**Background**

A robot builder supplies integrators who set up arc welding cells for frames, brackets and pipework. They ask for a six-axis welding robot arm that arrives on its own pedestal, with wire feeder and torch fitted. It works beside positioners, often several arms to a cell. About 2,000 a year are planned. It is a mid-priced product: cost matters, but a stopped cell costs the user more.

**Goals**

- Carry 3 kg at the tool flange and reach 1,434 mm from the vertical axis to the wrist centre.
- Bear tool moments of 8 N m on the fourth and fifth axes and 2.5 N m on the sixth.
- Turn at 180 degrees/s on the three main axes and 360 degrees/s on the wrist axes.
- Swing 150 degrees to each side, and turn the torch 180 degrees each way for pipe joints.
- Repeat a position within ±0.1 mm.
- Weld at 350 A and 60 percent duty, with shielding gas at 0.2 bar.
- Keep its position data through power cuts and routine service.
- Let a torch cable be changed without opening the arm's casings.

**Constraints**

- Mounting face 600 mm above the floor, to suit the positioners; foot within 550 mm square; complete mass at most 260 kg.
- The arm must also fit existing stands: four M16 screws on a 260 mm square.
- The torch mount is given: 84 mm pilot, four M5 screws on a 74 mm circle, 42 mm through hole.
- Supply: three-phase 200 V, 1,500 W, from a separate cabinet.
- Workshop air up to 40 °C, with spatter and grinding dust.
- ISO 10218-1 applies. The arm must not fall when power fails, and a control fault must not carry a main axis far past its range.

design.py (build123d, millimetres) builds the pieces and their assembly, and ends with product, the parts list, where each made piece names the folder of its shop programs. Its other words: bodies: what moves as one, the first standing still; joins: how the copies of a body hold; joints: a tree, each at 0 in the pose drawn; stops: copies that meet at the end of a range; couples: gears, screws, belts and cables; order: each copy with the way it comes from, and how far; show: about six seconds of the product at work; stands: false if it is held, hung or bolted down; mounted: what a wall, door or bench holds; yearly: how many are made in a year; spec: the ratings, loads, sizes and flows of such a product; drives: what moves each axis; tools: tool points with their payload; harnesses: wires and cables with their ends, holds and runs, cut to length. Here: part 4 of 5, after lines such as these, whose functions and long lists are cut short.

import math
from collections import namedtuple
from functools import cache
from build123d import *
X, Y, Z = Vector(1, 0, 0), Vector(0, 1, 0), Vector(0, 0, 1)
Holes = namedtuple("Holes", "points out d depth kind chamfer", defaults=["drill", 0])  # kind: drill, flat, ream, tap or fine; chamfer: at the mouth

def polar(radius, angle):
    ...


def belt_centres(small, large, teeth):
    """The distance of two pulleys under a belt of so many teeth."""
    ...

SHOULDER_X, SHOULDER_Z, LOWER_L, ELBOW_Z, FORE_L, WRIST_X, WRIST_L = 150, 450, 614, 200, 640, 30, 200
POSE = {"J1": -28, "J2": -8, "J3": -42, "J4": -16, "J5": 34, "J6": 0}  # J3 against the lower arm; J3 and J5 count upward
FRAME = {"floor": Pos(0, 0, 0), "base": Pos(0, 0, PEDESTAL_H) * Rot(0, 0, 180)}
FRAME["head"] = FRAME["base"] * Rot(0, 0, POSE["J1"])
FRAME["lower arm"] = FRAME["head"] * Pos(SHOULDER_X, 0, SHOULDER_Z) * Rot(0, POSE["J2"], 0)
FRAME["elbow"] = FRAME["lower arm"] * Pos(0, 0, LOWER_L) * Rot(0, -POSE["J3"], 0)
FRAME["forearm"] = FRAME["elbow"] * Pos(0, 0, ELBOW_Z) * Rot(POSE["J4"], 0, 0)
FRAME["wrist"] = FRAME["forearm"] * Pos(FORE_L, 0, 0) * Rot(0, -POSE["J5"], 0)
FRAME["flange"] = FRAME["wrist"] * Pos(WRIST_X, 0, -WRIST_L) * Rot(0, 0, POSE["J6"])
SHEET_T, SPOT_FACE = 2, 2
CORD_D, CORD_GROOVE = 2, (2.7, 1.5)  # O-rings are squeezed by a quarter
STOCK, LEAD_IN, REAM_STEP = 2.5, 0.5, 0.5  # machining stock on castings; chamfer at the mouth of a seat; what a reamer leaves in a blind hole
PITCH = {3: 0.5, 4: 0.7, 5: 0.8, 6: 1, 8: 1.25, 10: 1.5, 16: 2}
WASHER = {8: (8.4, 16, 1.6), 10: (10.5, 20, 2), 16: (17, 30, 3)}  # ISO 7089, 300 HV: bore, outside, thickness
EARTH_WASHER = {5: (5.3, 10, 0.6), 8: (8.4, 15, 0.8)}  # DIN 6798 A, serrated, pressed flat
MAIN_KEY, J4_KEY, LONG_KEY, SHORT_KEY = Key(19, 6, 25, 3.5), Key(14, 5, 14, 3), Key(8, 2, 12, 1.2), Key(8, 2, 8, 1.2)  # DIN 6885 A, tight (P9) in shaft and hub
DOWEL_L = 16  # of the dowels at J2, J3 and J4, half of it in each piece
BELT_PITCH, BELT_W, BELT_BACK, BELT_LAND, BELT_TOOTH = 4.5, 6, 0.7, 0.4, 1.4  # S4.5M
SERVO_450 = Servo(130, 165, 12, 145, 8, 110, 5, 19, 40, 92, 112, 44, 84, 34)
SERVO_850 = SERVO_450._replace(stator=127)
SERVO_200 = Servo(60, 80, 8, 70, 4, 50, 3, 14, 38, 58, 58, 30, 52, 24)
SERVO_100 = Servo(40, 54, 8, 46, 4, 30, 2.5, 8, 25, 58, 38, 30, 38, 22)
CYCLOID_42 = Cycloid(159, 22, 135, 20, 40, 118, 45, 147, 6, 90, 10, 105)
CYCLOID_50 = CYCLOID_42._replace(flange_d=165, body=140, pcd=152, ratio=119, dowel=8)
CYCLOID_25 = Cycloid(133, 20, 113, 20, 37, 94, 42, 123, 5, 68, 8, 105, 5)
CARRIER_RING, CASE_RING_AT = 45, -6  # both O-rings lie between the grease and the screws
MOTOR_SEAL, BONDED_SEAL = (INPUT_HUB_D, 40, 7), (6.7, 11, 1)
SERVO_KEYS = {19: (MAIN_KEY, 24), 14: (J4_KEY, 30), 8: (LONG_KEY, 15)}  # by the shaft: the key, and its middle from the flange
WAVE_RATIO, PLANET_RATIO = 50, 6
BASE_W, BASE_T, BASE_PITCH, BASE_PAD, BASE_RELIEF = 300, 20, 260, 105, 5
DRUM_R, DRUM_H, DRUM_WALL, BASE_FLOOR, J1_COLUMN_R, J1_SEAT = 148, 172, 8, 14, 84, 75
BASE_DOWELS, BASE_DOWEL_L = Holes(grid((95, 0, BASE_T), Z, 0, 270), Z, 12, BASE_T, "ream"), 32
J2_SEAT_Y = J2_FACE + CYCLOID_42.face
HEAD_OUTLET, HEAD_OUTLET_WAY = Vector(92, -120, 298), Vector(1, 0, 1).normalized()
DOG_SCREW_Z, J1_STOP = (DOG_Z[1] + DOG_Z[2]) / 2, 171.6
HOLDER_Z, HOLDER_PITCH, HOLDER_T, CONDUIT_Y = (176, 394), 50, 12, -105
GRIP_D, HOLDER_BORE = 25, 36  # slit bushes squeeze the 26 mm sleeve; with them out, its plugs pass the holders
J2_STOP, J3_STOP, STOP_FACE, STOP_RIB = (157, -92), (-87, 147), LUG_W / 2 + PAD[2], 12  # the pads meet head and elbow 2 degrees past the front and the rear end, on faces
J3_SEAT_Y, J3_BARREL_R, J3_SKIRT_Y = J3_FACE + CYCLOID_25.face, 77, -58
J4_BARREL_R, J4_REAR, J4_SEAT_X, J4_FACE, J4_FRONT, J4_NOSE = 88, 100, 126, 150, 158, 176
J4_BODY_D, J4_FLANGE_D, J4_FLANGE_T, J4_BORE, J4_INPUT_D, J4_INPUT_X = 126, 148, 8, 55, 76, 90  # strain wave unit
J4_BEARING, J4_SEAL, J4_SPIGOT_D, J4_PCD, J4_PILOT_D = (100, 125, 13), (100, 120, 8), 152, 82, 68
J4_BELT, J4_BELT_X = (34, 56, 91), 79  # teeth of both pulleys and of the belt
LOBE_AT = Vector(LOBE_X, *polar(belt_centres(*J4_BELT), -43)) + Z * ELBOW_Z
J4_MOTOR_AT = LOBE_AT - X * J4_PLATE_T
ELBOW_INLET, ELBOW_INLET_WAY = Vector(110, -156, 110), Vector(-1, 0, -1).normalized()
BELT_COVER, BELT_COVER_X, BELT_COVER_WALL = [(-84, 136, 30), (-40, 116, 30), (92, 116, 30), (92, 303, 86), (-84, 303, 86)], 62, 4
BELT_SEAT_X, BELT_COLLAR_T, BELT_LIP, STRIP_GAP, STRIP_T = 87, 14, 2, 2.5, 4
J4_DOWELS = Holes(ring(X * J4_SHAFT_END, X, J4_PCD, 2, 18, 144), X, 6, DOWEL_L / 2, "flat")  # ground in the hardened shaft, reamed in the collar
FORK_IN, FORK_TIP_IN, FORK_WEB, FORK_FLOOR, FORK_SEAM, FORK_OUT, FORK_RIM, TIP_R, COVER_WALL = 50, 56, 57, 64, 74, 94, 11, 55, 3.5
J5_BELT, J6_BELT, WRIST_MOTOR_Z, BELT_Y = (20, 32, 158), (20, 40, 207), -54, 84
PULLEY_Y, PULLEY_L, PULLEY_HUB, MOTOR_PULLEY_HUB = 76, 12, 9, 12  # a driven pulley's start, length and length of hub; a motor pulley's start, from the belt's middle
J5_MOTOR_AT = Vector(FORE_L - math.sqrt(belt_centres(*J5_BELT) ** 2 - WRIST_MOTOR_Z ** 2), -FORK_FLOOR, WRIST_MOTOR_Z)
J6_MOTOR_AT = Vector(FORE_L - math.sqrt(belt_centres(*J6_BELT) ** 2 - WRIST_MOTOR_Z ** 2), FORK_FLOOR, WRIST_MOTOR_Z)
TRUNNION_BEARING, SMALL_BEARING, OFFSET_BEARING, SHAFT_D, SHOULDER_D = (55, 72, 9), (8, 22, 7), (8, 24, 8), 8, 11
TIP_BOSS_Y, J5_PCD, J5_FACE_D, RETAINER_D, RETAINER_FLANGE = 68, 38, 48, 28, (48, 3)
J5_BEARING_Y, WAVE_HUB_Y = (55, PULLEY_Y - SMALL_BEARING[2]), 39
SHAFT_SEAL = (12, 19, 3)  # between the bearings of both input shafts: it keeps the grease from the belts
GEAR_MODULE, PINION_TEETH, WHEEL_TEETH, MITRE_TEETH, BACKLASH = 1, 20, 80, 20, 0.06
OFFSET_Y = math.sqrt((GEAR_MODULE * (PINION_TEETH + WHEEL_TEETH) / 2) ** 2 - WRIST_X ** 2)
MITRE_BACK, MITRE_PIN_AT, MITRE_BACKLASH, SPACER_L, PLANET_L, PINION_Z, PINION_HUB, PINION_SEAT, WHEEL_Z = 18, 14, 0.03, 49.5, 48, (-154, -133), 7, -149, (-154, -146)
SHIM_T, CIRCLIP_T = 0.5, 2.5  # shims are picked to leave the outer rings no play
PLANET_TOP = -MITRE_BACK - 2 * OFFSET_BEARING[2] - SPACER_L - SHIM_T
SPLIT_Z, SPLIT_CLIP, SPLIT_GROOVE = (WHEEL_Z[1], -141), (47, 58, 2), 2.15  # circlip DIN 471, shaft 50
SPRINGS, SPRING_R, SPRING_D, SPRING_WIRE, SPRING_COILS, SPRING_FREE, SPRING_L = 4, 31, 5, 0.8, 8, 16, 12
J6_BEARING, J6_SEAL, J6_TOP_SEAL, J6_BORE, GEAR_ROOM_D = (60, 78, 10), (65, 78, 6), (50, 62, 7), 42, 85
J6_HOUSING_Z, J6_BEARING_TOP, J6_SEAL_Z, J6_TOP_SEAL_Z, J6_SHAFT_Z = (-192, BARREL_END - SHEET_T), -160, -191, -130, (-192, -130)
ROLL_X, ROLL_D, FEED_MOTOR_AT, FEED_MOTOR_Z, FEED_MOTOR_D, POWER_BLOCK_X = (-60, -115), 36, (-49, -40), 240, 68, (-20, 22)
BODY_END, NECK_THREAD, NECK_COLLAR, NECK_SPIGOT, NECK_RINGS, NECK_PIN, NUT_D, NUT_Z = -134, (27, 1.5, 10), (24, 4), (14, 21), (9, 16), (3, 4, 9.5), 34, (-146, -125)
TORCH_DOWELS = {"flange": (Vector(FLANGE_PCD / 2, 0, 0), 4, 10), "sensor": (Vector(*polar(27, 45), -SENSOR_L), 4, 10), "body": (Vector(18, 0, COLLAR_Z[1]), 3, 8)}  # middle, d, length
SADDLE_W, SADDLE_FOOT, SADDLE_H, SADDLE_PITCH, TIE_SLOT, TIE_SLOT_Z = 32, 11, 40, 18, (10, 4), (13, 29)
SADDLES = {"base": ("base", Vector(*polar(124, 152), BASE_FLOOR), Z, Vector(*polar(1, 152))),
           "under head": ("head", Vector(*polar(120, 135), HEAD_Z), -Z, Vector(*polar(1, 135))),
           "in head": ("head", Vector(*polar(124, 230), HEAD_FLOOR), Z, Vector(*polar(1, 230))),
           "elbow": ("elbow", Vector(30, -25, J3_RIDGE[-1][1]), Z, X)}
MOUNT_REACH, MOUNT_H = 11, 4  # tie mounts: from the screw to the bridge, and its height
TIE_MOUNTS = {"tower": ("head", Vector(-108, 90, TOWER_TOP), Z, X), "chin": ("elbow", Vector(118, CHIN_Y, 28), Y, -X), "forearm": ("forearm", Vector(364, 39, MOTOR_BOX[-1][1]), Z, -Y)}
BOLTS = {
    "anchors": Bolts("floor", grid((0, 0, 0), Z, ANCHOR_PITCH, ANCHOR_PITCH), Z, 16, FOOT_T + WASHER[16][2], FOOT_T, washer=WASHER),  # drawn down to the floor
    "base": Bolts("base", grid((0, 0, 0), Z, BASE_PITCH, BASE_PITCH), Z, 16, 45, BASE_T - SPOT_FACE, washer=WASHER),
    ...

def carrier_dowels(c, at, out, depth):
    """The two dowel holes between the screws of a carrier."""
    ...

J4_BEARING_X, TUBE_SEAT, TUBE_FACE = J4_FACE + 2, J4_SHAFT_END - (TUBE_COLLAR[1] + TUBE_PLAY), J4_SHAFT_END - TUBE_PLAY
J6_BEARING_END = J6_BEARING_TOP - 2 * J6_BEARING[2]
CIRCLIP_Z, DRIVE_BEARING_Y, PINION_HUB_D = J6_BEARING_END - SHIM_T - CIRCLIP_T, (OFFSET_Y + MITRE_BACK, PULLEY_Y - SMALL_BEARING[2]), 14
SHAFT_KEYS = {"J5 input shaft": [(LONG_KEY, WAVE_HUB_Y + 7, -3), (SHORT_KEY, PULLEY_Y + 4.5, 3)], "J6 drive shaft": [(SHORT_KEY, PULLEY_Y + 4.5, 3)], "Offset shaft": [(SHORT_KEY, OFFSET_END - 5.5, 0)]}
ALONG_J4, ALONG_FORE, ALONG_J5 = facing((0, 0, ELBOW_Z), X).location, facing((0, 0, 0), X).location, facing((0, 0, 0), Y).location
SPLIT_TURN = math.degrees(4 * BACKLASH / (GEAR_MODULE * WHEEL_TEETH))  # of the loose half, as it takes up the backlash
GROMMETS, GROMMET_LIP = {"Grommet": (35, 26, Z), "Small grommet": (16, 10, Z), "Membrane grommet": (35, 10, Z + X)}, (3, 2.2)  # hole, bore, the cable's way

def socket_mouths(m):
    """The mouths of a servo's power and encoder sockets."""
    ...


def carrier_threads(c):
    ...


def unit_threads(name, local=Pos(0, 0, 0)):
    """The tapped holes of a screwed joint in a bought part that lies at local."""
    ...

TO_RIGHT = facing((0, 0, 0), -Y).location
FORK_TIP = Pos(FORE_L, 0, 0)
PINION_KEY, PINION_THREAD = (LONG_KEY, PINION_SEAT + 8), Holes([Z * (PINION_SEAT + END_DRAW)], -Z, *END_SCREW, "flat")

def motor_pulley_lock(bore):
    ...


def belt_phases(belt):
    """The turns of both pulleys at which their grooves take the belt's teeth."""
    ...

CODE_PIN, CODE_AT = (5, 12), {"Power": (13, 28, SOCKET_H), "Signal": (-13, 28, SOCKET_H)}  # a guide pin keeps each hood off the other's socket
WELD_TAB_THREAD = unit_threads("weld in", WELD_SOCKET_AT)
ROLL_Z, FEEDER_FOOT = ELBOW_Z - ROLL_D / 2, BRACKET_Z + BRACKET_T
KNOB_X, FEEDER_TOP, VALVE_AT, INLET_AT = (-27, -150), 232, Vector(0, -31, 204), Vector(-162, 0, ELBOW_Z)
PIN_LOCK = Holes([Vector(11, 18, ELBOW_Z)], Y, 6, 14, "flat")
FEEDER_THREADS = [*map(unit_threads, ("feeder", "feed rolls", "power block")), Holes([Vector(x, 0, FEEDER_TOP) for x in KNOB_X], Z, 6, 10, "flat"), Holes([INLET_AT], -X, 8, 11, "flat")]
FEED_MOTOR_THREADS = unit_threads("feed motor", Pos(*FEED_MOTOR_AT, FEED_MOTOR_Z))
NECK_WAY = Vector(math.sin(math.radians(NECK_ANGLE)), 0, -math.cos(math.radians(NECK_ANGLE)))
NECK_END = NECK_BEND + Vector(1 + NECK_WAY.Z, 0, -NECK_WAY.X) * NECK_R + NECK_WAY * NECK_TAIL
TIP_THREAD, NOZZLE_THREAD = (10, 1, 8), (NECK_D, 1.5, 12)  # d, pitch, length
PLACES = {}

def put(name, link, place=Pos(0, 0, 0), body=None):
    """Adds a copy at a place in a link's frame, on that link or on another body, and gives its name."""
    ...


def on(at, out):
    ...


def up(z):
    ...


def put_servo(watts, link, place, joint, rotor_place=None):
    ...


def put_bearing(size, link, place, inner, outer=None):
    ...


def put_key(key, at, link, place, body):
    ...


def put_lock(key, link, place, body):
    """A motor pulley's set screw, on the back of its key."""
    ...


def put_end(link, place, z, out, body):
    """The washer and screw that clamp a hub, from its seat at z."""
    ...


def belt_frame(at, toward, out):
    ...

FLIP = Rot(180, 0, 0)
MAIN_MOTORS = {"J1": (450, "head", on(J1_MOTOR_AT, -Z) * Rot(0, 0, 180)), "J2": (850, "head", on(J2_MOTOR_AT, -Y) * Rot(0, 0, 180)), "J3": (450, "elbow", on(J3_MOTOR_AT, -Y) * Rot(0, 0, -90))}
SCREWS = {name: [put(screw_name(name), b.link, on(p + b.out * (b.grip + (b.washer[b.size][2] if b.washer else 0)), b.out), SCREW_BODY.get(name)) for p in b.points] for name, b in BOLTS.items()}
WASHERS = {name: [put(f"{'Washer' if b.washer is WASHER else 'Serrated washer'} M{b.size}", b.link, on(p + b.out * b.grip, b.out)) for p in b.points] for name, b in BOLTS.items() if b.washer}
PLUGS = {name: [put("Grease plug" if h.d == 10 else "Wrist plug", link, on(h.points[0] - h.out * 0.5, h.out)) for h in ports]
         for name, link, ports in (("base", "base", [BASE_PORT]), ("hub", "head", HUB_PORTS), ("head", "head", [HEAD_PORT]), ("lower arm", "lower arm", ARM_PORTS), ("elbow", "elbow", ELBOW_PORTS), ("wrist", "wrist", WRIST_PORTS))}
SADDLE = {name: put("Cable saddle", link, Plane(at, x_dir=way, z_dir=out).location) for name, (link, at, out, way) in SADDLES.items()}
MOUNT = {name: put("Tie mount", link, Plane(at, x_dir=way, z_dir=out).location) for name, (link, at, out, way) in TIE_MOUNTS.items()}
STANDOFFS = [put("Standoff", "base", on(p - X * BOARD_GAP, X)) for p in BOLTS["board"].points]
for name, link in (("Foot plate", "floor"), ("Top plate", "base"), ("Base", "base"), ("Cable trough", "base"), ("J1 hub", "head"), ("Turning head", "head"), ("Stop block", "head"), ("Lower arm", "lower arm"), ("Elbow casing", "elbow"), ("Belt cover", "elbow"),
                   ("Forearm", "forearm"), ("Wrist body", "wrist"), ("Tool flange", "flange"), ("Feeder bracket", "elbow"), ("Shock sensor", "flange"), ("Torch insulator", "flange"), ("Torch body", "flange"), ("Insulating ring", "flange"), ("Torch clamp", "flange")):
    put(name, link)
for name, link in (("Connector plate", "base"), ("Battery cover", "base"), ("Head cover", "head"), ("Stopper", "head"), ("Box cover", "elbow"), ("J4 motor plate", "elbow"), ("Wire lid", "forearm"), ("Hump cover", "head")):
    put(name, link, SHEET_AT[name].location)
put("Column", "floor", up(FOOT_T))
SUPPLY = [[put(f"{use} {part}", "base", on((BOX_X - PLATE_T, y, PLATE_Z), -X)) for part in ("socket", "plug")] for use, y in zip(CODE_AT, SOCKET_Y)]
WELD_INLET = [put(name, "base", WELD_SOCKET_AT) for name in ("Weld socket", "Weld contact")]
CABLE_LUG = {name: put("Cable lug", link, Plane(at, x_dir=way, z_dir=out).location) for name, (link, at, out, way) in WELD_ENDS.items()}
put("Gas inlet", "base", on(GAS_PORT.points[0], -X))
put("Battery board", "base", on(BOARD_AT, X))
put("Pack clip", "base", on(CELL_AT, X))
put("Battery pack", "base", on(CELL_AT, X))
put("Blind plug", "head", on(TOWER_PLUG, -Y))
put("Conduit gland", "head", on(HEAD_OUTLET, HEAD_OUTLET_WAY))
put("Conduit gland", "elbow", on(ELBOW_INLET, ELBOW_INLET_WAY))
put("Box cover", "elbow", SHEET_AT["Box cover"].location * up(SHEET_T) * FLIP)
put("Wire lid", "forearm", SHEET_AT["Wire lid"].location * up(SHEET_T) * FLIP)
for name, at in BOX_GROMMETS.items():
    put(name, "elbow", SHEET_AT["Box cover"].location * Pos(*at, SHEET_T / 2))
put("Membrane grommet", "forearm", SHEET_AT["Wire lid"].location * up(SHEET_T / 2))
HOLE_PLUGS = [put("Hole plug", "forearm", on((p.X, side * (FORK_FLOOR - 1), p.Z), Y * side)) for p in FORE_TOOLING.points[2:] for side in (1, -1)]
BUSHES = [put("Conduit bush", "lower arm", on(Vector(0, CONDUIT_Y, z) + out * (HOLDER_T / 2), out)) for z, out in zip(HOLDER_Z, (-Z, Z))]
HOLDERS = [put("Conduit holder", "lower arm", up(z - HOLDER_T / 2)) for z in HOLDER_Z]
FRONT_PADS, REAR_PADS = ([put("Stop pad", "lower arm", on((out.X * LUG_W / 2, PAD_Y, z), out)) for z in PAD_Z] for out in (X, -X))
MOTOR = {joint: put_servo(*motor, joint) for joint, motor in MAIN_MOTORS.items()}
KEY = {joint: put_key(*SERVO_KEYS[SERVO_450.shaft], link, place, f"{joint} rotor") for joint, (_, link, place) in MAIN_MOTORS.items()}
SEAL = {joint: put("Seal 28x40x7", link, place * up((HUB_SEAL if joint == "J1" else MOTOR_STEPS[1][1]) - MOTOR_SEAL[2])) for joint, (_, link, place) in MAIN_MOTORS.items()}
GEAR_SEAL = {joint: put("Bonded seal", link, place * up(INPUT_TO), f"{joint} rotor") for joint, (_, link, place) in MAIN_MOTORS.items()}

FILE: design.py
def locating_pins(holes, link, place, length=DOWEL_L):
    """A round dowel, and a diamond pin whose lands lie across the line between the two."""
    line = holes.points[1] - holes.points[0]
    return [put(f"{kind} {holes.d}x{length}", link, place * Plane(p, x_dir=line, z_dir=holes.out).location) for kind, p in zip(("Dowel", "Diamond pin"), holes.points)]


DOWELS = locating_pins(BASE_DOWELS, "base", up(-BASE_T - BASE_DOWEL_L / 2), BASE_DOWEL_L)
REDUCER, INPUT_GEAR, O_RINGS, JOINT_DOWELS = {}, {}, {}, {}
for joint, size, c, case, carrier in (("J1", 42, CYCLOID_42, ("base", up(J1_SEAT)), ("head", up(J1_SEAT))),
                                      ("J2", 50, CYCLOID_50, ("head", on((SHOULDER_X, J2_SEAT_Y, SHOULDER_Z), -Y)), ("lower arm", on((0, J2_SEAT_Y, 0), -Y))),
                                      ("J3", 25, CYCLOID_25, ("elbow", on((0, J3_SEAT_Y, 0), -Y)), ("lower arm", on((0, J3_SEAT_Y, LOWER_L), -Y)))):
    REDUCER[joint] = [put(f"Cycloid {size} case", *case), put(f"Cycloid {size} carrier", *carrier)]
    INPUT_GEAR[joint] = put(f"Cycloid {size} input gear", *MAIN_MOTORS[joint][1:], f"{joint} rotor")
    if c.dowel:
        JOINT_DOWELS[joint] = locating_pins(carrier_dowels(c, Z * (c.face - DOWEL_L / 2), Z, 0), *carrier)
    O_RINGS[joint] = [put(f"O-ring {c.body - 2 * CORD_GROOVE[1]:g}x{CORD_D}", case[0], case[1] * up(CASE_RING_AT)), put(f"O-ring {CARRIER_RING}x{CORD_D}", carrier[0], carrier[1] * up(c.face - CORD_GROOVE[1] + CORD_D / 2))]

# J4
J4_MOTOR_PLACE = on(J4_MOTOR_AT, X) * Rot(0, 0, 180)
J4_LINE = belt_frame(J4_MOTOR_AT, Z * ELBOW_Z, X)
J4_SMALL = J4_LINE * belt_phases(J4_BELT)[0]
J4_LARGE = J4_LINE * Pos(belt_centres(*J4_BELT), 0, -J4_MOTOR_AT.X) * belt_phases(J4_BELT)[1]
PLACES["Screw M3x20"] = [(body, FRAME["elbow"] * J4_LARGE * (FRAME["elbow"] * ALONG_J4).inverse() * place) for body, place in PLACES["Screw M3x20"]]  # they turn with their pulley
MOTOR["J4"] = put_servo(200, "elbow", J4_MOTOR_PLACE, "J4", J4_SMALL)
REDUCER["J4"] = [put("J4 reducer housing", "elbow", ALONG_J4), put("J4 reducer output", "forearm", ALONG_FORE), put("J4 reducer input", "elbow", J4_LARGE, "J4 input")]
J4_PULLEY_PLACE = J4_SMALL * up(J4_BELT_X - MOTOR_PULLEY_HUB - J4_MOTOR_AT.X)
MOTOR_PULLEY = {"J4": put("Motor pulley 34", "elbow", J4_PULLEY_PLACE, "J4 rotor")}
KEY["J4"] = put_key(*SERVO_KEYS[SERVO_200.shaft], "elbow", J4_SMALL, "J4 rotor")
LOCK = {"J4": put_lock(J4_KEY, "elbow", J4_PULLEY_PLACE, "J4 rotor")}
BEARING = {"J4": put_bearing(J4_BEARING, "elbow", ALONG_J4 * up(J4_BEARING_X), "forearm")}
put("J4 pulley", "elbow", J4_LARGE, "J4 input")
put("J4 belt", "elbow", J4_LINE * up(J4_BELT_X - BELT_W / 2 - J4_MOTOR_AT.X))
put("Cover strip", "elbow")
put("J4 housing", "elbow", ALONG_J4)
put("Seal 100x120x8", "elbow", ALONG_J4 * up(J4_NOSE) * FLIP)
put("J4 shaft", "forearm", ALONG_FORE)
JOINT_DOWELS["J4"] = locating_pins(J4_DOWELS, "forearm", Pos(X * (-DOWEL_L / 2)))
put("Guide tube", "forearm", ALONG_FORE)

# J5 and J6
WRIST_MOTOR_PLACE, WRIST_INPUT, MOTOR_PLATE, HUB_END = {"J5": on(J5_MOTOR_AT, -Y) * Rot(0, 0, 180), "J6": on(J6_MOTOR_AT, Y)}, {}, {}, {}
for joint, at, out, belt in (("J5", J5_MOTOR_AT, -Y, J5_BELT), ("J6", J6_MOTOR_AT, Y, J6_BELT)):
    line = belt_frame(at, X * FORE_L, out)
    small = line * belt_phases(belt)[0]
    WRIST_INPUT[joint] = line * Pos(belt_centres(*belt), 0, -FORK_FLOOR) * belt_phases(belt)[1]
    MOTOR[joint] = put_servo(100, "forearm", WRIST_MOTOR_PLACE[joint], joint, small)
    MOTOR_PLATE[joint] = put("Wrist motor plate", "forearm", on(at, out))
    pulley_place = small * up(BELT_Y - MOTOR_PULLEY_HUB - FORK_FLOOR)
    MOTOR_PULLEY[joint] = put("Motor pulley 20", "forearm", pulley_place, f"{joint} rotor")
    KEY[joint] = put_key(*SERVO_KEYS[SERVO_100.shaft], "forearm", small, f"{joint} rotor")
    LOCK[joint] = put_lock(LONG_KEY, "forearm", pulley_place, f"{joint} rotor")
    HUB_END[joint] = put_end("forearm", WRIST_INPUT[joint], PULLEY_Y + PULLEY_HUB, Z, f"{joint} input")
    put(f"{joint} pulley", "forearm", WRIST_INPUT[joint] * up(PULLEY_Y), f"{joint} input")
    put(f"{joint} belt", "forearm", line * up(BELT_Y - BELT_W / 2 - FORK_FLOOR))
put("J5 input shaft", "forearm", WRIST_INPUT["J5"], "J5 input")
put("J6 drive shaft", "forearm", WRIST_INPUT["J6"], "J6 input")
put("Left cover", "forearm", on(Y * FORK_SEAM, Y))
put("Right cover", "forearm", on(Y * -FORK_SEAM, -Y))
REDUCER["J5"] = [put("J5 reducer housing", "wrist", TO_RIGHT), put("J5 reducer output", "forearm", FORK_TIP * TO_RIGHT), put("J5 wave generator", "forearm", WRIST_INPUT["J5"], "J5 input")]
HUB_END["wave"] = put_end("forearm", WRIST_INPUT["J5"], WAVE_HUB_Y, -Z, "J5 input")
put("Bearing retainer", "forearm", FORK_TIP * TO_RIGHT)
BEARING["trunnion"] = put_bearing(TRUNNION_BEARING, "wrist", ALONG_J5 * up(TIP_BOSS_Y - TRUNNION_BEARING[2]), "wrist", "forearm")
put("Trunnion", "wrist", ALONG_J5)
# Each gear is turned so that a gap faces its mate's tooth.
MITRE_MESH = Plane(FRAME["forearm"] * WRIST_INPUT["J6"]).to_local_coords((FRAME["wrist"] * up(-1)).position)
OFFSET_PLACE = Plane((0, OFFSET_Y, 0), x_dir=Y, z_dir=-Z).location * Rot(0, 0, math.degrees(math.atan2(MITRE_MESH.Y, MITRE_MESH.X)) - 180 / MITRE_TEETH)
PINION_WAY = math.degrees(math.atan2(OFFSET_Y, -WRIST_X))
PINION_PLACE = Pos(0, OFFSET_Y, 0) * Rot(0, 0, 180 + PINION_WAY * (1 + WHEEL_TEETH / PINION_TEETH) - 180 / PINION_TEETH - SPLIT_TURN / 2 * WHEEL_TEETH / PINION_TEETH)
J6_AXIS = Pos(WRIST_X, 0, 0)
MITRES = [("forearm", WRIST_INPUT["J6"] * up(OFFSET_Y), "J6 input"), ("wrist", OFFSET_PLACE, "J6 offset shaft")]
MITRE_GEARS, MITRE_PINS = [put("Mitre gear", *mitre) for mitre in MITRES], [put("Spring pin", link, place * on(Z * MITRE_PIN_AT, X), body) for link, place, body in MITRES]
for name, *where in (("J5 input shaft", "forearm", WRIST_INPUT["J5"], "J5 input"), ("J6 drive shaft", "forearm", WRIST_INPUT["J6"], "J6 input"), ("Offset shaft", *MITRES[1])):
    KEY[name] = [put_key(key, at, *where) for key, at, _ in SHAFT_KEYS[name]]
for k in (0, 1):
    BEARING[f"drive {k}"] = put_bearing(SMALL_BEARING, "wrist", ALONG_J5 * up(DRIVE_BEARING_Y[k]), "J6 input")
    BEARING[f"J5 {k}"] = put_bearing(SMALL_BEARING, "forearm", FORK_TIP * TO_RIGHT * up(J5_BEARING_Y[k]), "J5 input")
    BEARING[f"offset {k}"] = put_bearing(OFFSET_BEARING, "wrist", OFFSET_PLACE * up(MITRE_BACK + k * (OFFSET_BEARING[2] + SPACER_L)), "J6 offset shaft")
    BEARING[f"J6 {k}"] = put_bearing(J6_BEARING, "wrist", J6_AXIS * up(J6_BEARING_TOP - (k + 1) * J6_BEARING[2]), "flange")
put("Offset shaft", "wrist", OFFSET_PLACE, "J6 offset shaft")
put("Bearing spacer", "wrist", OFFSET_PLACE * up(MITRE_BACK + OFFSET_BEARING[2]))
REDUCER["J6"] = [put("Gear unit housing", "wrist", Pos(0, OFFSET_Y, 0)), put("Gear unit output", "wrist", PINION_PLACE, "J6 pinion"), put("Gear unit input", "wrist", OFFSET_PLACE, "J6 offset shaft")]
put("J6 pinion", "wrist", PINION_PLACE, "J6 pinion")
KEY["pinion"] = put_key(*PINION_KEY, "wrist", PINION_PLACE, "J6 pinion")
HUB_END["pinion"] = put_end("wrist", PINION_PLACE, PINION_SEAT, -Z, "J6 pinion")
put("Offset shim", "wrist", Pos(0, OFFSET_Y, PLANET_TOP))
put("Mitre shim", "wrist", Pos(0, OFFSET_Y, -MITRE_BACK))
SEAL.update({joint: put("Seal 12x19x3", link, place * up(PULLEY_Y - SMALL_BEARING[2] - LEAD_IN) * FLIP) for joint, link, place in (("J5", "forearm", FORK_TIP * TO_RIGHT), ("J6", "wrist", ALONG_J5))})
put("Gear plate", "wrist", J6_AXIS * up(J6_HOUSING_Z[1]))
put("J6 housing", "wrist", J6_AXIS)
put("J6 output shaft", "flange", up(WRIST_L))
put("J6 split wheel", "flange", up(WRIST_L) * Rot(0, 0, SPLIT_TURN))
put("Shaft circlip", "flange", up(WRIST_L + SPLIT_Z[1] + 0.05))
WHEEL_SPRINGS = [put("Wheel spring", "flange", Rot(0, 0, 360 * k / SPRINGS) * on((SPRING_R, -SPRING_L / 2, WRIST_L + SPLIT_Z[0]), Y)) for k in range(SPRINGS)]
put("Shim", "wrist", J6_AXIS * up(J6_BEARING_END))
put("Circlip", "wrist", J6_AXIS * up(CIRCLIP_Z + CIRCLIP_T))
put("Seal 65x78x6", "wrist", J6_AXIS * up(J6_SEAL_Z))
put("Seal 50x62x7", "wrist", J6_AXIS * up(J6_TOP_SEAL_Z) * FLIP)

# Feeder and torch
put("Feeder frame", "elbow")
put("Roll lid", "elbow")
put("Feed motor", "elbow", Pos(*FEED_MOTOR_AT, FEED_MOTOR_Z))
put("Inlet guide", "elbow", on(INLET_AT, -X))
put("Set screw M6x12", "elbow", on(PIN_LOCK.points[0], Y))
POWER_BLOCK = [put("Power block", "elbow"), put("Gas valve", "elbow")]
FEED_ROLLS, KNOBS = [put("Feed roll", "elbow", on((x, 0, ROLL_Z), Y)) for x in ROLL_X], [put("Pressure knob", "elbow", Pos(x, 0, FEEDER_TOP)) for x in KNOB_X]
put("Power pin", "elbow", ALONG_J4 * up(POWER_BLOCK_X[1]))
TORCH = [put("Torch neck", "flange"), put("Neck nut", "flange"), put("Gas nozzle", "flange", on(NECK_END, NECK_WAY)), put("Contact tip", "flange", on(NECK_END, NECK_WAY))]
NECK_SEALS = [put(f"O-ring {NECK_SPIGOT[0] - 2 * CORD_GROOVE[1]:g}x{CORD_D}", "flange", up(BODY_END + z)) for z in NECK_RINGS]
TORCH_PIN = {name: put(f"{'Diamond pin' if name == 'flange' else 'Dowel'} {d}x{length}", "flange", Pos(at - Z * (length / 2))) for name, (at, d, length) in TORCH_DOWELS.items()}


def copies(name, piece):
    return [place * piece for _, place in PLACES[name]]


# ---- The product: pieces, joins, joints and order

def point(link, *at):
    return list((FRAME[link] * Pos(Vector(*at))).position)


def way(link, *along):
    return list(Vector(point(link, Vector(*along).normalized())) - FRAME[link].position)


def place_of(copy):
    name, number = copy.rsplit("-", 1)
    return Plane(PLACES[name][int(number) - 1][1])


def made(material, finish, *names):
    return {name: {"folder": name.lower().replace(" ", "_"), "material": material, "finish": finish} for name in names}


def bought(what, material, finish, grams, *holes, **more):
    threads = [{"male": False, "d": h.d, "pitch": PITCH[h.d], "from": list(p), "to": list(p - h.out * h.depth)} for h in holes for p in h.points]
    return {"bought": what, "material": material, "finish": finish, "grams": grams, **({"threads": threads} if threads else {}), **more}


def stud(d, pitch, length, male=True):
    return [{"male": male, "d": d, "pitch": pitch, "from": [0, 0, 0], "to": [0, 0, -length]}]


def neck_thread(male, top):
    return [{"male": male, "d": NECK_THREAD[0], "pitch": NECK_THREAD[1], "from": [0, 0, top], "to": [0, 0, BODY_END - 3 * (not male)]}]


def neck_end_thread(male, d, pitch, length):
    return {"male": male, "d": d, "pitch": pitch, "from": list(NECK_END), "to": list(NECK_END - NECK_WAY * (length + 2 * pitch))}


def servo(watts, m, torque, rpm, grams):
    what = f"AC servo motor 200 V {watts} W, {torque} N m, {rpm} rpm at most, with 24 V power-off brake and absolute encoder"
    shaft = [Holes([Z * m.shaft_l], Z, 6, 17)] * (m.square > 100)
    return {f"Servo {watts} W stator": bought(what, "steel", BLACK, 0.55 * grams), f"Servo {watts} W rotor": bought(what, "steel", "steel", 0.22 * grams, *shaft),
            f"Servo {watts} W brake": bought(what, "steel", BLACK, 0.19 * grams), f"Servo {watts} W encoder": bought(what, "aluminium", BLACK, 0.04 * grams)}


def cycloid(size, c, torque, grams):
    what = f"two-stage cycloidal reducer, size {size}, {c.ratio} to 1, {torque} N m, with main bearings and input gear"
    return {f"Cycloid {size} case": bought(what, "alloy steel", BLUE, 0.38 * grams), f"Cycloid {size} carrier": bought(what, "alloy steel", "steel", 0.62 * grams, carrier_threads(c)),
            f"Cycloid {size} input gear": bought(what, "alloy steel", "steel", 180)}


BLUE, TEAL, BLACK = "#1c62c4 paint", "#14568c paint", "black paint"
J4_UNIT = f"strain wave reducer, large-bore unit 32, {WAVE_RATIO} to 1, 43 N m, bore {J4_BORE}, input sealed, with grease holes"
J5_UNIT = f"strain wave reducer, high-torque unit 17, {WAVE_RATIO} to 1, 21 N m"
J6_UNIT = f"low-backlash planetary gearbox 24 mm with flange and keyed shafts, {PLANET_RATIO} to 1, 6 arcmin, 2 N m rated, 4 N m peak"
BLOCK_UNIT = "torch connection block 350 A with solenoid gas valve 24 V 7 W"
TORCH_UNIT = "keyed welding torch neck 350 A, 45 degrees, with union nut, both insulated outside, nozzle and contact tip"
BEARING_KIND = {J6_BEARING: "angular contact ball bearing {} x {} x {}, 25 degrees, of a pair matched back to back for 150 N of preload", J4_BEARING: "ball bearing {} x {} x {}, C3", TRUNNION_BEARING: "ball bearing {} x {} x {}, C3"}
SUPPLY_UNIT = "heavy-duty connector, size 10B, 42 pins, 250 V 10 A, bulkhead housing and hood, coded for {}"
WELD_UNIT = "insulated welding current panel socket 350 A, with M8 tab"
PIECES = {
    **made("mild steel S235", TEAL, "Foot plate", "Column", "Top plate"),
    **made("cast iron", BLUE, "Base", "Turning head"),
    **made("cast iron", "cast iron", "J1 hub"),
    **made("aluminium A356", BLUE, "Lower arm", "Elbow casing", "Belt cover", "Forearm", "Wrist body"),  # heat treated to T6 at the foundry
    **made("aluminium A380", BLUE, "Left cover", "Right cover"),  # bedded in sealing compound
    **made("aluminium 6061-T6", BLUE, "J4 housing", "J6 housing"),
    **made("aluminium 6061-T6", "aluminium", "J4 pulley", "J5 pulley", "J6 pulley", "Bearing spacer", "Conduit holder"),
    **made("aluminium 6061-T6", "black anodised", "Torch clamp"),
    **made("steel C45", "steel", "J4 shaft", "J5 input shaft", "J6 drive shaft", "Offset shaft", "Trunnion", "Bearing retainer"),
    **made("steel C45", "blackened steel", "Tool flange"),
    **made("alloy steel 42CrMo4", "steel", "J6 pinion", "J6 output shaft", "J6 split wheel"),
    **made("spring steel", "steel", "Wheel spring"),
    **made("HDPE", "white plastic", "Cable trough"),
    **made("acetal (POM)", "black plastic", "Guide tube"),
    **made("phenolic laminate", "#d9d0b4 plastic", "Torch insulator", "Insulating ring"),
    **made("mild steel S235", BLUE, "Connector plate", "Battery cover", "Head cover", "Hump cover", "Box cover", "Wire lid", "Stopper", "Stop block", "J4 motor plate", "Gear plate"),  # the gear plate is bedded in sealing compound
    **made("mild steel S235", "zinc steel", "Wrist motor plate", "Cable saddle", "Feeder bracket"),
    **made("FR4", "green plastic", "Battery board"),
    **servo(450, SERVO_450, 2.86, 4000, 6200), **servo(850, SERVO_850, 5.39, 4000, 7500), **servo(200, SERVO_200, 0.64, 6000, 1500), **servo(100, SERVO_100, 0.32, 6000, 700),
    **cycloid(42, CYCLOID_42, 412, 6300), **cycloid(50, CYCLOID_50, 500, 6800), **cycloid(25, CYCLOID_25, 245, 3800),
    "J4 reducer housing": bought(J4_UNIT, "alloy steel", "grey steel", 1300),
    "J4 reducer output": bought(J4_UNIT, "bearing steel", "steel", 650, unit_threads("J4 shaft", ALONG_FORE)),
    "J4 reducer input": bought(J4_UNIT, "alloy steel", "steel", 350, unit_threads("J4 pulley", ALONG_J4)),
    "J5 reducer housing": bought(J5_UNIT, "alloy steel", "grey steel", 330),
    "J5 reducer output": bought(J5_UNIT, "bearing steel", "steel", 140, unit_threads("J5 output", FORK_TIP * TO_RIGHT)),
    "J5 wave generator": bought(J5_UNIT, "alloy steel", "steel", 50),
    "Gear unit housing": bought(J6_UNIT, "alloy steel", "grey steel", 100), "Gear unit output": bought(J6_UNIT, "alloy steel", "steel", 30, PINION_THREAD), "Gear unit input": bought(J6_UNIT, "alloy steel", "steel", 15),
    "Mitre gear": bought("bevel gear, module 1, 20 teeth, 1 to 1, hardened and ground", "alloy steel", "steel", 14),
    "Motor pulley 34": bought("timing pulley S4.5M, 34 teeth, 6 mm belt, one flange, bore 14 with keyway", "aluminium", "aluminium", 48, motor_pulley_lock(SERVO_200.shaft)),
    "Motor pulley 20": bought("timing pulley S4.5M, 20 teeth, 6 mm belt, bore 8 with keyway", "aluminium", "aluminium", 18, motor_pulley_lock(SERVO_100.shaft)),

    **{f"{joint} belt": bought(f"timing belt S4.5M, 6 wide, endless, {belt[2]} teeth", "rubber", "black rubber", round(0.075 * belt[2]), flexible=True) for joint, belt in (("J4", J4_BELT), ("J5", J5_BELT), ("J6", J6_BELT))},
    **{"Bearing {}x{}x{} {} ring".format(*size, part): bought(BEARING_KIND.get(size, "ball bearing {} x {} x {}").format(*size), "bearing steel", "steel", share * grams)
       for size, grams in ((J4_BEARING, 310), (TRUNNION_BEARING, 83), (J6_BEARING, 103), (SMALL_BEARING, 12), (OFFSET_BEARING, 17)) for part, share in (("outer", 0.6), ("inner", 0.4))},
    **{"Seal {}x{}x{}".format(*size): bought("rotary shaft seal {} x {} x {}, type A, nbr".format(*size), "rubber", "black rubber", grams) for size, grams in ((MOTOR_SEAL, 9), (J4_SEAL, 48), (J6_SEAL, 18), (J6_TOP_SEAL, 13), (SHAFT_SEAL, 1))},
    **{name: {"bought": ("ISO4026 " if "Set" in name else "ISO4762 ") + name.split()[-1], "finish": BLUE if "Painted" in name else "zinc steel" if "Earth" in name else "blackened steel"} for name in PLACES if "crew M" in name},
    **{name: {"bought": name.replace("O-ring", "ORING").replace("Dowel", "ISO2338")} for name in PLACES if name.startswith(("O-ring", "Dowel"))},
    **{f"Washer M{size}": {"bought": f"ISO7089 M{size}", "finish": "blackened steel" if size == 16 else BLUE} for size in WASHER}, "Standoff": {"bought": "STANDOFF M3x8"},
    "Bonded seal": bought("bonded seal M6, 6.7 x 11 x 1, nitrile, 400 bar", "mild steel S235", "zinc steel", 0.4),
    **{f"Serrated washer M{size}": bought(f"serrated lock washer DIN 6798 A {bore}, zinc plated", "spring steel", "zinc steel", grams) for (size, (bore, _, _)), grams in zip(EARTH_WASHER.items(), (0.25, 0.75))},
    "Shim": bought("shim ring 72 x 78 x 0.5, steel", "spring steel", "steel", 3),
    "Offset shim": bought("shim ring 20 x 24 x 0.5, steel", "spring steel", "steel", 0.5),
    "Mitre shim": bought("shim ring 22 x 23.4 x 1, steel", "spring steel", "steel", 0.4),
    "End washer": bought("shaft end washer 3.2 x 11 x 1.5, hardened", "steel", "blackened steel", 1),
    **{f"Diamond pin {d}x{length}": bought(f"diamond locating pin {d} x {length}, hardened, shank m6", "steel", "steel", grams) for d, length, grams in ((8, DOWEL_L, 4.7), (6, DOWEL_L, 2.6), (5, DOWEL_L, 1.8), (4, 10, 0.7))},
    "Diamond pin 12x32": bought("diamond dowel pin 12 x 32, hardened and ground, shank r6", "steel", "steel", 20),
    "Spring pin": bought("slotted spring pin ISO 8752 2.5 x 14", "spring steel", "blackened steel", 0.3),
    **{f"Key {key.w}x{key.length}": bought(f"shaft key {key.w} x {key.w} x {key.length}, round ends", "steel C45", "steel", round(0.0075 * key.w ** 2 * key.length, 1)) for key in (J4_KEY, LONG_KEY, SHORT_KEY)},
    "Anchor screw": bought("concrete anchor screw 16 mm with socket head", "steel", "blackened steel", 73),
    "Motor key": bought("servo shaft key 6 x 6 x 25, round ends", "steel C45", "steel", 7),
    "Circlip": bought("bore circlip without lugs 78 x 2.5, for the groove of DIN 472", "spring steel", "blackened steel", 20, flexible=True),
    "Shaft circlip": bought("shaft circlip DIN 471 50 x 2", "spring steel", "blackened steel", 10, flexible=True),
    "Grease plug": bought("taper screw plug DIN906 M10x1, steel, hexagon socket 5", "mild steel S235", "blackened steel", 4, threads=stud(10, 1, 8)),
    "Wrist plug": bought("screw plug M6 x 6, steel, hexagon socket 3", "mild steel S235", "blackened steel", 1, threads=stud(6, 1, 6)),
    "Gas inlet": bought("push-in bulkhead fitting M10x1 for 6 mm hose", "brass", "brass", 18, threads=stud(10, 1, 9)),
    "Stop pad": bought("urethane bumper 32 x 20 x 14 on a steel back", "steel and urethane", "#4f8f86 plastic", 12),
    "Conduit gland": bought("flanged conduit gland in two halves, for 26 mm", "PA6", "black plastic", 12),
    "Conduit bush": bought(f"slit rubber bush {GRIP_D} x {HOLDER_BORE} x {HOLDER_T}", "rubber", "black rubber", 9), "Hole plug": bought("rubber push-in plug 5.5 mm", "rubber", "black rubber", 0.3),
    "Tie mount": bought("screw-on cable tie mount, M4", "PA6", "black plastic", 1),
    **{name: bought(f"slit rubber grommet for a {hole} mm hole, {hole} x {bore}, 2 mm panel", "rubber", "black rubber", grams) for (name, (hole, bore, _)), grams in zip(GROMMETS.items(), (5, 2, 8))},
    "Blind plug": bought("rubber blind plug 32 mm", "rubber", "black rubber", 6),
    "Cover strip": bought(f"self-adhesive NBR sponge strip {BELT_COVER_WALL} x {STRIP_T}", "foam", "black rubber", 2),
    **{f"{use} {part}": bought(SUPPLY_UNIT.format(use.lower()), "aluminium", "aluminium", grams) for use in CODE_AT for part, grams in (("socket", 160), ("plug", 220))},
    "Weld socket": bought(WELD_UNIT, "bakelite", "black plastic", 20), "Weld contact": bought(WELD_UNIT, "brass", "brass", 65, WELD_TAB_THREAD),
    "Cable lug": bought("tubular crimp lug 70 mm2 for M8, tinned", "copper", "zinc steel", 40),
    "Battery pack": bought("lithium primary battery pack 3.6 V, sleeved, with lead and plug", "PVC", "white plastic", 11),
    "Pack clip": bought("screw-on snap clip for 15 mm", "PA6", "black plastic", 3),
    "Feeder frame": bought("insulated four-roll wire drive with worm gear", "PA6-GF30", "#c9c2aa plastic", 1500, *FEEDER_THREADS),
    "Feed motor": bought("DC motor 24 V 90 W with tachometer", "steel", BLACK, 1400, FEED_MOTOR_THREADS),
    "Power block": bought(BLOCK_UNIT, "brass", "brass", 400, PIN_LOCK, unit_threads("weld out")), "Gas valve": bought(BLOCK_UNIT, "brass", "black plastic", 80),
    "Inlet guide": bought("wire inlet guide M8", "PA6", "black plastic", 7, threads=stud(8, PITCH[8], 8)),
    "Feed roll": bought("feed roll 36 mm, vee groove for 1.2 mm wire", "steel", "bronze", 110),
    "Roll lid": bought("snap-on insulating lid for the four-roll wire drive", "PA6-GF30", "#c9c2aa plastic", 30),
    "Pressure knob": bought("sprung pressure adjuster M6 for a wire feeder", "steel", "black plastic", 20, threads=stud(6, 1, 8)),
    "Shock sensor": bought("torch mount with collision switch 24 V, bore 42", "aluminium", "dark grey plastic", 650, unit_threads("torch")),
    "Torch body": bought("torch body 350 A, crimped end of a coaxial torch lead", "brass", "brass", 470, threads=neck_thread(True, BODY_END + NECK_THREAD[2])),
    "Power pin": bought("power pin 350 A, crimped end of a coaxial torch lead", "brass", "brass", 60),
    "Neck nut": bought(TORCH_UNIT, "brass", "light grey plastic", 45, threads=neck_thread(False, NUT_Z[1])),
    "Torch neck": bought(TORCH_UNIT, "brass", "chrome", 380, threads=[neck_end_thread(False, *TIP_THREAD), neck_end_thread(True, *NOZZLE_THREAD)]),
    "Gas nozzle": bought(TORCH_UNIT, "copper", "copper", 90, threads=stud(*NOZZLE_THREAD, male=False)), "Contact tip": bought(TORCH_UNIT, "copper", "copper", 40, threads=stud(*TIP_THREAD)),
}

JOINS = [["Column-1", "Foot plate-1", "weld"], ["Column-1", "Top plate-1", "weld"],  # MAG fillets all round
         *([dowel, "Top plate-1", "press"] for dowel in DOWELS), *([standoff, "Battery cover-1", "press"] for standoff in STANDOFFS),
         *([dowel, seat, "press"] for joint, seat in (("J2", REDUCER["J2"][1]), ("J3", REDUCER["J3"][1]), ("J4", "J4 shaft-1")) for dowel in JOINT_DOWELS[joint]),
         [SEAL["J1"], "J1 hub-1", "press"], [SEAL["J2"], "Turning head-1", "press"], [SEAL["J3"], "Elbow casing-1", "press"], ["Blind plug-1", "Turning head-1", "press"],
         ["Seal 100x120x8-1", "J4 housing-1", "press"], ["Seal 65x78x6-1", "J6 housing-1", "press"], ["Seal 50x62x7-1", "Wrist body-1", "press"],
         [SEAL["J5"], "Bearing retainer-1", "press"], [SEAL["J6"], "Trunnion-1", "press"],
         *([bush, holder, "press"] for bush, holder in zip(BUSHES, HOLDERS)), *([plug, "Forearm-1", "press"] for plug in HOLE_PLUGS), ["Battery pack-1", "Pack clip-1", "snap"], ["Roll lid-1", "Feeder frame-1", "snap"], ["Cover strip-1", "Belt cover-1", "glue"],
         *([BEARING[f"J5 {k}"][0], "Bearing retainer-1", "press"] for k in (0, 1)), *([pin, gear, "press"] for pin, gear in zip(MITRE_PINS, MITRE_GEARS)),
         [TORCH_PIN["flange"], "Shock sensor-1", "press"], [TORCH_PIN["sensor"], "Shock sensor-1", "press"], [TORCH_PIN["body"], "Torch body-1", "press"],
         [BEARING["J4"][0], "J4 housing-1", "press"], [BEARING["J4"][1], "J4 shaft-1", "press"],
         [BEARING["trunnion"][0], "Forearm-1", "press"], [BEARING["trunnion"][1], "Trunnion-1", "press"],
         *([BEARING[f"J6 {k}"][0], "J6 housing-1", "press"] for k in (0, 1)),
         *([BEARING[f"drive {k}"][0], "Trunnion-1", "press"] for k in (0, 1))]

RANGES = {"J1": (-170, 170), "J2": (-90, 155), "J3": (-85, 145), "J4": (-150, 150), "J5": (-45, 180), "J6": (-200, 200)}
AXES = [("J1", "base", "head", Z), ("J2", "head", "lower arm", Y), ("J3", "lower arm", "elbow", -Y), ("J4", "elbow", "forearm", X), ("J5", "forearm", "wrist", -Y), ("J6", "wrist", "flange", Z)]
SHAFTS = [*((f"{joint} rotor", link, MOTOR[joint][3]) for joint, link in zip(RANGES, ("head", "head", "elbow", "elbow", "forearm", "forearm"))),
          ("J4 input", "elbow", "J4 reducer input-1"), ("J5 input", "forearm", "J5 input shaft-1"), ("J6 input", "wrist", "J6 drive shaft-1"),
          ("J6 offset shaft", "wrist", "Offset shaft-1"), ("J6 pinion", "wrist", "J6 pinion-1")]
JOINTS = [*({"name": joint, "type": "hinge", "on": fixed, "moves": moving, "at": point(moving, 0, 0, 0), "axis": way(moving, axis), "range": [end - POSE[joint] for end in RANGES[joint]]} for joint, fixed, moving, axis in AXES),
          *({"name": name, "type": "hinge", "on": link, "moves": name, "at": list(place_of(copy).origin), "axis": list(place_of(copy).z_dir)} for name, link, copy in SHAFTS)]
# The wrist axes end at the controller's limits
STOPS = [{"joint": joint, "at": at - POSE[joint], "between": pair}
         for joint, at, *pair in (("J1", -J1_STOP, "Stopper-1", "Base-1"), ("J1", J1_STOP, "Stopper-1", "Base-1"),
                                  *(("J2", at, pads[0], stop) for at, pads, stop in zip(J2_STOP, (FRONT_PADS, REAR_PADS), ("Turning head-1", "Stop block-1"))),
                                  *(("J3", at, pads[1], "Elbow casing-1") for at, pads in zip(J3_STOP, (FRONT_PADS, REAR_PADS))))]
# The J6 belt crosses J5, so the J6 motor also turns by twice the angle of J5; only its drive says so
COUPLES = [
    *({"follows": f"{joint} rotor", "drive": joint, "ratio": ratio, "between": [INPUT_GEAR[joint], REDUCER[joint][1]], "unit": True} for joint, ratio in (("J1", 1 - CYCLOID_42.ratio), ("J2", -CYCLOID_50.ratio), ("J3", -CYCLOID_25.ratio))),
    {"follows": "J4 input", "drive": "J4", "ratio": -WAVE_RATIO, "between": ["J4 reducer input-1", "J4 reducer output-1"], "unit": True},
    {"follows": "J5 input", "drive": "J5", "ratio": WAVE_RATIO + 1, "between": ["J5 wave generator-1", "J5 reducer housing-1"], "unit": True},
    {"follows": "J6 pinion", "drive": "J6", "ratio": -WHEEL_TEETH / PINION_TEETH, "between": ["J6 pinion-1", "J6 output shaft-1"]},
    {"follows": "J6 offset shaft", "drive": "J6 pinion", "ratio": -PLANET_RATIO, "between": ["Gear unit input-1", "Gear unit output-1"], "unit": True},
    {"follows": "J6 input", "drive": "J6 offset shaft", "ratio": -1, "between": ["Mitre gear-1", "Mitre gear-2"]},
    *({"follows": f"{joint} rotor", "drive": f"{joint} input", "between": [MOTOR_PULLEY[joint], f"{joint} pulley-1"], "belt": f"{joint} belt-1"} for joint in ("J4", "J5", "J6"))]
# Rated and peak torque: the motor's, through its gearing at 65 to 80 percent, or the reducer's limit if that is lower.
DRIVES = [{"joint": joint, "by": [MOTOR[joint][0], MOTOR[joint][3]], "rated": rated, "peak": peak, "speed": speed, "brake": True, **({"with": "J5"} if joint == "J6" else {})}
          for joint, rated, peak, speed in (("J1", 230, 720, 220), ("J2", 500, 1250, 200), ("J3", 230, 612, 220), ("J4", 34, 100, 410), ("J5", 19, 44, 410), ("J6", 7, 14, 610))]
SEAM = [(11, 14, 11, 0, 1, -101), (8, 4, 2, 0, 1, -53), (0, 0, 0, 0, 0, 0), (-7, 5, 7, 0, 0, 52), (-7, 15, 18, 0, -1, 98), (-3, 24, 27, 1, -2, 139)]
STATIONS = [((-40, -5, 35, 70, 55, -60), 1), ((10, 20, 31, 2, -13, -141), 1), ((8, 23, 22, 0, -1, -143), 0.4), *((angles, 0.45) for angles in SEAM), ((-1, 22, 37, 2, -14, 141), 0.4), ((0,) * 6, 0.8)]
SHOW = [{"move": dict(zip(RANGES, angles)), "seconds": seconds, "steady": 3 <= k < 3 + len(SEAM)} for k, (angles, seconds) in enumerate(STATIONS)]


def fit(what, link=None, side=None, travel=60):
    """A step of the order: what comes from that side of a link."""
    return {"put": [what] if isinstance(what, str) else what, **({"from": way(link, side), "travel": travel} if link else {})}


def led(what, link, *moves):
    """A step of several straight moves, from the piece's place outward."""
    return {**fit(what), "path": [list(Vector(way(link, move)) * move.length) for move in moves]}


def screw(name):
    return fit(SCREWS[name], BOLTS[name].link, BOLTS[name].out, BOLTS[name].length + BOLTS[name].sunk + 2)


def drive_in(copy, travel=12):
    return {"put": [copy], "from": list(place_of(copy).z_dir), "travel": travel}


def key_in(copy):
    return {"put": [copy], "from": list(place_of(copy).x_dir), "travel": 6}


def washers(name):
    return fit(WASHERS[name], BOLTS[name].link, BOLTS[name].out, BOLTS[name].sunk + 20)


def group(name, *steps):
    return {"group": name, "steps": list(steps)}


def earth_screw(name):
    """A screw that takes a ring terminal goes in with its washer on it."""
    link, _, out, *_ = BOLTS[name]
    return group(name, fit(SCREWS[name]), fit(WASHERS[name], link, -out, 20)), fit(f"@{name}", link, out, 20)


def main_motor(joint):
    link, _, out, *_ = BOLTS[f"{joint} gear"]
    return group(f"{joint} motor", fit(MOTOR[joint]), key_in(KEY[joint]), fit(INPUT_GEAR[joint], link, out), fit(GEAR_SEAL[joint], link, out), screw(f"{joint} gear"))


def main_reducer(joint, travel):
    link, _, out, *_ = BOLTS[f"{joint} case"]
    return group(f"{joint} reducer", fit(REDUCER[joint]), fit(O_RINGS[joint][0], link, -out, 30), *map(drive_in, JOINT_DOWELS.get(joint, []))), fit(f"@{joint} reducer", link, out, travel), screw(f"{joint} case"), fit(O_RINGS[joint][1], link, out)


def belt_motor(joint, link, plate, shaft):
    return group(f"{joint} motor", fit(MOTOR[joint]), fit(plate, link, shaft), screw(f"{joint} motor"), key_in(KEY[joint]), fit(MOTOR_PULLEY[joint], link, shaft), drive_in(LOCK[joint]))


ORDER = [
    fit("Foot plate-1"), fit("Column-1", "floor", Z), fit("Top plate-1", "floor", Z), washers("anchors"), screw("anchors"),
    fit(DOWELS, "base", Z), fit("Base-1", "base", Z), washers("base"), screw("base"), washers("pedestal earth"), screw("pedestal earth"),
    fit(SADDLE["base"], "base", Z, 180), screw("saddle base"), fit("Cable trough-1", "base", Z, 180), screw("trough"),
    *main_reducer("J1", 130), *map(drive_in, PLUGS["base"]), *earth_screw("base earth"),
    group("J1 hub", fit("J1 hub-1"), fit(SEAL["J1"], "head", Z), *map(drive_in, PLUGS["hub"])),
    group("head", fit("Turning head-1"), fit("@J1 hub", "head", -Z), screw("J1 hub"), fit(SEAL["J2"], "head", Y), *map(drive_in, PLUGS["head"]),
          fit(SADDLE["under head"], "head", -Z), screw("saddle under head"), fit(SADDLE["in head"], "head", Z, 100), screw("saddle in head"), fit("Blind plug-1", "head", -Y, 20)),
    fit("@head", "head", Z, 100), fit(SCREWS["J1 carrier"], "head", Z, 450), fit("Stopper-1", "head", X), screw("stopper"),
    main_motor("J1"), led("@J1 motor", "head", Z * 85, X * -12, Z * 400), screw("J1 motor"), fit("Stop block-1", "head", -X), screw("stop block"),
    group("lower arm", fit("Lower arm-1"), led(HOLDERS[0], "lower arm", Y * 2.5, Z * -54, Y * -80), led(HOLDERS[1], "lower arm", Y * 2.5, Z * 96, Y * -80), screw("holders"),
          fit(FRONT_PADS, "lower arm", X), screw("front pads"), fit(REAR_PADS, "lower arm", -X), screw("rear pads"), *map(drive_in, PLUGS["lower arm"])),
    *main_reducer("J2", 150), fit("@lower arm", "head", -Y, 150), washers("J2 carrier"), screw("J2 carrier"), main_motor("J2"), fit("@J2 motor", "head", Y, 200), screw("J2 motor"),
    group("J4 output", fit("J4 shaft-1"), *map(drive_in, JOINT_DOWELS["J4"]), fit(BEARING["J4"], "elbow", X), fit("J4 housing-1", "elbow", X), fit("Seal 100x120x8-1", "elbow", X)),
    group("elbow", fit("Elbow casing-1"), fit(SEAL["J3"], "elbow", Y), *map(drive_in, PLUGS["elbow"]), *main_reducer("J3", 200),
          fit(REDUCER["J4"], "elbow", X, 90), screw("J4 case"), fit("@J4 output", "elbow", X), screw("J4 shaft"), screw("J4 housing"),
          led("J4 belt-1", "elbow", Vector(0, -LOBE_AT.Y, ELBOW_Z - LOBE_AT.Z), X * -50, Z * 150), fit("J4 pulley-1", "elbow", -X), screw("J4 pulley"),
          belt_motor("J4", "elbow", "J4 motor plate-1", X), fit("@J4 motor", "elbow", -X), screw("J4 plate"),
          group("belt cover", fit("Belt cover-1"), fit("Cover strip-1", "elbow", X)), fit("@belt cover", "elbow", -X), screw("belt cover")),
    fit("@elbow", "elbow", Y), washers("J3 carrier"), screw("J3 carrier"), main_motor("J3"), fit("@J3 motor", "elbow", Y, 150), screw("J3 motor"),
    fit("Guide tube-1", "forearm", X, 140), fit("Forearm-1", "forearm", X), screw("forearm"),
    group("offset shaft", fit("Offset shaft-1"), fit(BEARING["offset 1"], "wrist", -Z), fit("Bearing spacer-1", "wrist", Z, 90), fit(BEARING["offset 0"], "wrist", Z), fit(MITRE_GEARS[1], "wrist", Z), drive_in(MITRE_PINS[1], 20),
          key_in(*KEY["Offset shaft"])),
    group("gear unit", fit(REDUCER["J6"]), key_in(KEY["pinion"]), fit("J6 pinion-1", "wrist", -Z), *map(drive_in, HUB_END["pinion"])),
    group("J6 wheel", fit("J6 output shaft-1"), fit(WHEEL_SPRINGS, "wrist", Z), fit("J6 split wheel-1", "wrist", Z), fit("Shaft circlip-1", "wrist", Z)),
    group("J6 output", fit("J6 housing-1"), fit(BEARING["J6 0"], "wrist", -Z), fit(BEARING["J6 1"], "wrist", -Z), fit("Shim-1", "wrist", -Z), fit("Circlip-1", "wrist", -Z), fit("Seal 65x78x6-1", "wrist", -Z), fit("Gear plate-1", "wrist", Z),
          fit("@J6 wheel", "wrist", Z), fit("Tool flange-1", "wrist", -Z), screw("tool flange")),
    group("wrist", fit("Wrist body-1"), fit("Seal 50x62x7-1", "wrist", -Z), fit("Mitre shim-1", "wrist", -Z, 150), fit("@offset shaft", "wrist", -Z, 170), fit("Offset shim-1", "wrist", -Z, 90), fit("@gear unit", "wrist", -Z, 90), screw("gear unit"),
          *map(drive_in, PLUGS["wrist"]), fit("@J6 output", "wrist", -Z), screw("J6 housing"), fit(REDUCER["J5"][:2], "wrist", -Y), screw("J5 case")),
    group("drive shaft", fit("J6 drive shaft-1"), fit(BEARING["drive 0"], "wrist", -Y), fit(MITRE_GEARS[0], "wrist", -Y), drive_in(MITRE_PINS[0], 20)),
    group("trunnion", fit("Trunnion-1"), fit(BEARING["trunnion"], "wrist", -Y), fit("@drive shaft", "wrist", -Y), fit(SEAL["J6"], "wrist", Y), fit(BEARING["drive 1"], "wrist", Y), key_in(*KEY["J6 drive shaft"])),
    group("J5 input", fit("Bearing retainer-1"), fit(BEARING["J5 0"], "forearm", Y), fit("J5 input shaft-1", "forearm", -Y), fit(SEAL["J5"], "forearm", -Y), fit(BEARING["J5 1"], "forearm", -Y), *map(key_in, KEY["J5 input shaft"]),
          fit(REDUCER["J5"][2], "forearm", Y), *map(drive_in, HUB_END["wave"])),
    fit("@wrist", "forearm", X, 130), fit("@trunnion", "wrist", Y), screw("trunnion"), fit("@J5 input", "forearm", -Y), screw("J5 output"),
    fit("J5 pulley-1", "forearm", -Y), *map(drive_in, HUB_END["J5"]), fit("J6 pulley-1", "wrist", Y), *map(drive_in, HUB_END["J6"]), *map(drive_in, HOLE_PLUGS),
    belt_motor("J5", "forearm", MOTOR_PLATE["J5"], -Y), fit("@J5 motor", "forearm", -Y, 140), screw("J5 plate"), fit("J5 belt-1", "forearm", -Y),
    belt_motor("J6", "forearm", MOTOR_PLATE["J6"], Y), fit("@J6 motor", "forearm", Y, 140), screw("J6 plate"), fit("J6 belt-1", "forearm", Y),
    *(step for name in MOUNT for step in (drive_in(MOUNT[name]), screw(f"mount {name}"))), fit(SADDLE["elbow"], "elbow", Z), screw("saddle elbow"),
    group("feeder", fit("Feeder frame-1"), fit(FEED_ROLLS, "elbow", Y), screw("feed rolls"), fit("Roll lid-1", "elbow", Y), fit(KNOBS, "elbow", Z), fit("Feed motor-1", "elbow", Z), screw("feed motor"), drive_in("Inlet guide-1"),
          fit(POWER_BLOCK, "elbow", X), screw("power block"), fit("Feeder bracket-1", "elbow", -Z), screw("feeder"), drive_in(CABLE_LUG["weld out"]), screw("weld out")),
    fit("@feeder", "elbow", Z, 150), screw("bracket"),
    fit("Conduit gland-1", "head", HEAD_OUTLET_WAY, 30), screw("head gland"), fit("Conduit gland-2", "elbow", ELBOW_INLET_WAY, 30), screw("elbow gland"),
    led(BUSHES[0], "lower arm", Z * -54, Y * -80), led(BUSHES[1], "lower arm", Z * 96, Y * -80),
    group("wire lid", fit("Wire lid-1"), fit("Membrane grommet-1", "forearm", -Y), fit("Wire lid-2", "forearm", -Y)), fit("@wire lid", "forearm", Z, 100), screw("wire lid"),
    group("sensor", fit("Shock sensor-1"), fit(TORCH_PIN["flange"], "flange", Z), fit(TORCH_PIN["sensor"], "flange", -Z)), group("torch body", fit("Torch body-1"), fit(TORCH_PIN["body"], "flange", Z)),
    group("torch", fit("Torch insulator-1"), fit("@torch body", "flange", -Z), fit("@sensor", "flange", Z), fit("Insulating ring-1", "flange", -Z), fit("Torch clamp-1", "flange", -Z), screw("torch")),
    fit("@torch", "flange", -Z), screw("sensor"), drive_in("Power pin-1", 230), drive_in("Set screw M6x12-1", 20),
    group("neck", fit(TORCH), *(fit(seal, "flange", Z, 20) for seal in NECK_SEALS)), fit("@neck", "flange", -Z),
    group("connector plate", fit("Connector plate-1"), *(fit(pair, "base", -X) for pair in SUPPLY), screw("sockets"), fit(WELD_INLET, "base", -X), screw("weld socket"),
          drive_in(CABLE_LUG["weld in"]), screw("weld in"), drive_in("Gas inlet-1"), *earth_screw("earth")),
    fit("@connector plate", "base", -X), screw("connector plate"),
    group("battery", fit("Battery cover-1"), fit(STANDOFFS, "base", -X), fit(["Battery board-1", "Pack clip-1"], "base", X), screw("board"), fit("Battery pack-1", "base", X)), fit("@battery", "base", -X), screw("battery cover"),
    group("box cover", fit("Box cover-1"), fit(["Grommet-1", "Small grommet-1"], "elbow", Z), fit("Box cover-2", "elbow", Z)), fit("@box cover", "elbow", -X), screw("box cover"),
    fit("Head cover-1", "head", Z), screw("head cover"), fit("Hump cover-1", "head", -Y), screw("hump cover"),
    fit("Left cover-1", "forearm", Y), screw("left cover"), fit("Right cover-1", "forearm", -Y), screw("right cover")]


# ---- Wiring. The cabinet is left out; its stop circuit cuts the servo and brake supplies and the arc.
# rail                  source              load                                   cable
# 200 V, three phases   six servo drives    J1, J3 3.8 A; J2 6.9 A; J4 1.6 A;      power socket, AWG16 to 24
#                                           J5, J6 0.9 A; peaks three times that
# 24 V                  brake relays        six brakes, 0.4 A each                 power socket, AWG24
# 5 V and serial data   encoder board       six encoders, 0.15 A each              signal socket, screened pairs, each screen on a pin of its own
# 3.6 V                 battery board       the encoders' turn counters            AWG26
# 24 V                  welding source      feed motor 4 A, tachometer, gas valve  signal socket, AWG18 and 22
# 24 V                  stop input          collision switch                       signal socket, AWG26
# welding current       welding source      torch, 350 A at 60 percent             weld socket, nine of 6 mm2

def site(link, at, key, along, **more):
    return {"at": point(link, Vector(at)), key: way(link, Vector(along)), **more}

def on_saddle(name, bundle, face=-1, **more):
    link, at, out, side = SADDLES[name]
    return site(link, at + side * (SADDLE_FOOT + SHEET_T / 2 + face * (SHEET_T + bundle + 1) / 2) + out * (sum(TIE_SLOT_Z) / 2), "along", out.cross(side), tie=SADDLE[name], **more)


def on_mount(name, bundle, **more):
    link, at, out, side = TIE_MOUNTS[name]
    return site(link, at + side * MOUNT_REACH + out * (MOUNT_H + bundle / 2 + 0.5), "along", out.cross(side), tie=MOUNT[name], **more)


def motor_ends(joint, m, link=None, leaves=None):
    place, (_, brake, encoder, _) = place_of(MOTOR[joint][0]), MOTOR[joint]
    plugs = [{"by": by, "exit": way(link, leaves)} for by in ("M17 6", "M12 8" if m.square > 100 else "M8 8")] if link else [{"by": by, "row": list(place.y_dir), "keyed": f"label {joint}"} for by in ("Micro-Fit 2x3", "Micro-Fit 2x4")]
    return {f"{joint} {use}": {"on": copy, "at": list(place.from_local_coords(mouth)), "out": list(place.x_dir), **plug}
            for use, copy, mouth, plug in zip(("motor", "encoder"), (brake, encoder), socket_mouths(m), plugs)}


def led_by(link, *points):
    return [point(link, *p) for p in points]


def sleeved(*via):
    return {"via": list(via), "cover": "sleeve"}


def round_j1(link, *stations):
    return [point(link, *polar(radius, angle), z) for radius, angle, z in stations]


SERVO_WIRES = {"J1": (18, 3.8), "J2": (16, 6.9), "J3": (18, 3.8), "J4": (22, 1.6), "J5": (24, 0.9), "J6": (24, 0.9)}  # AWG, rated amps
PHASES = [("U", "red"), ("V", "white"), ("W", "blue"), ("PE", "green-yellow")]
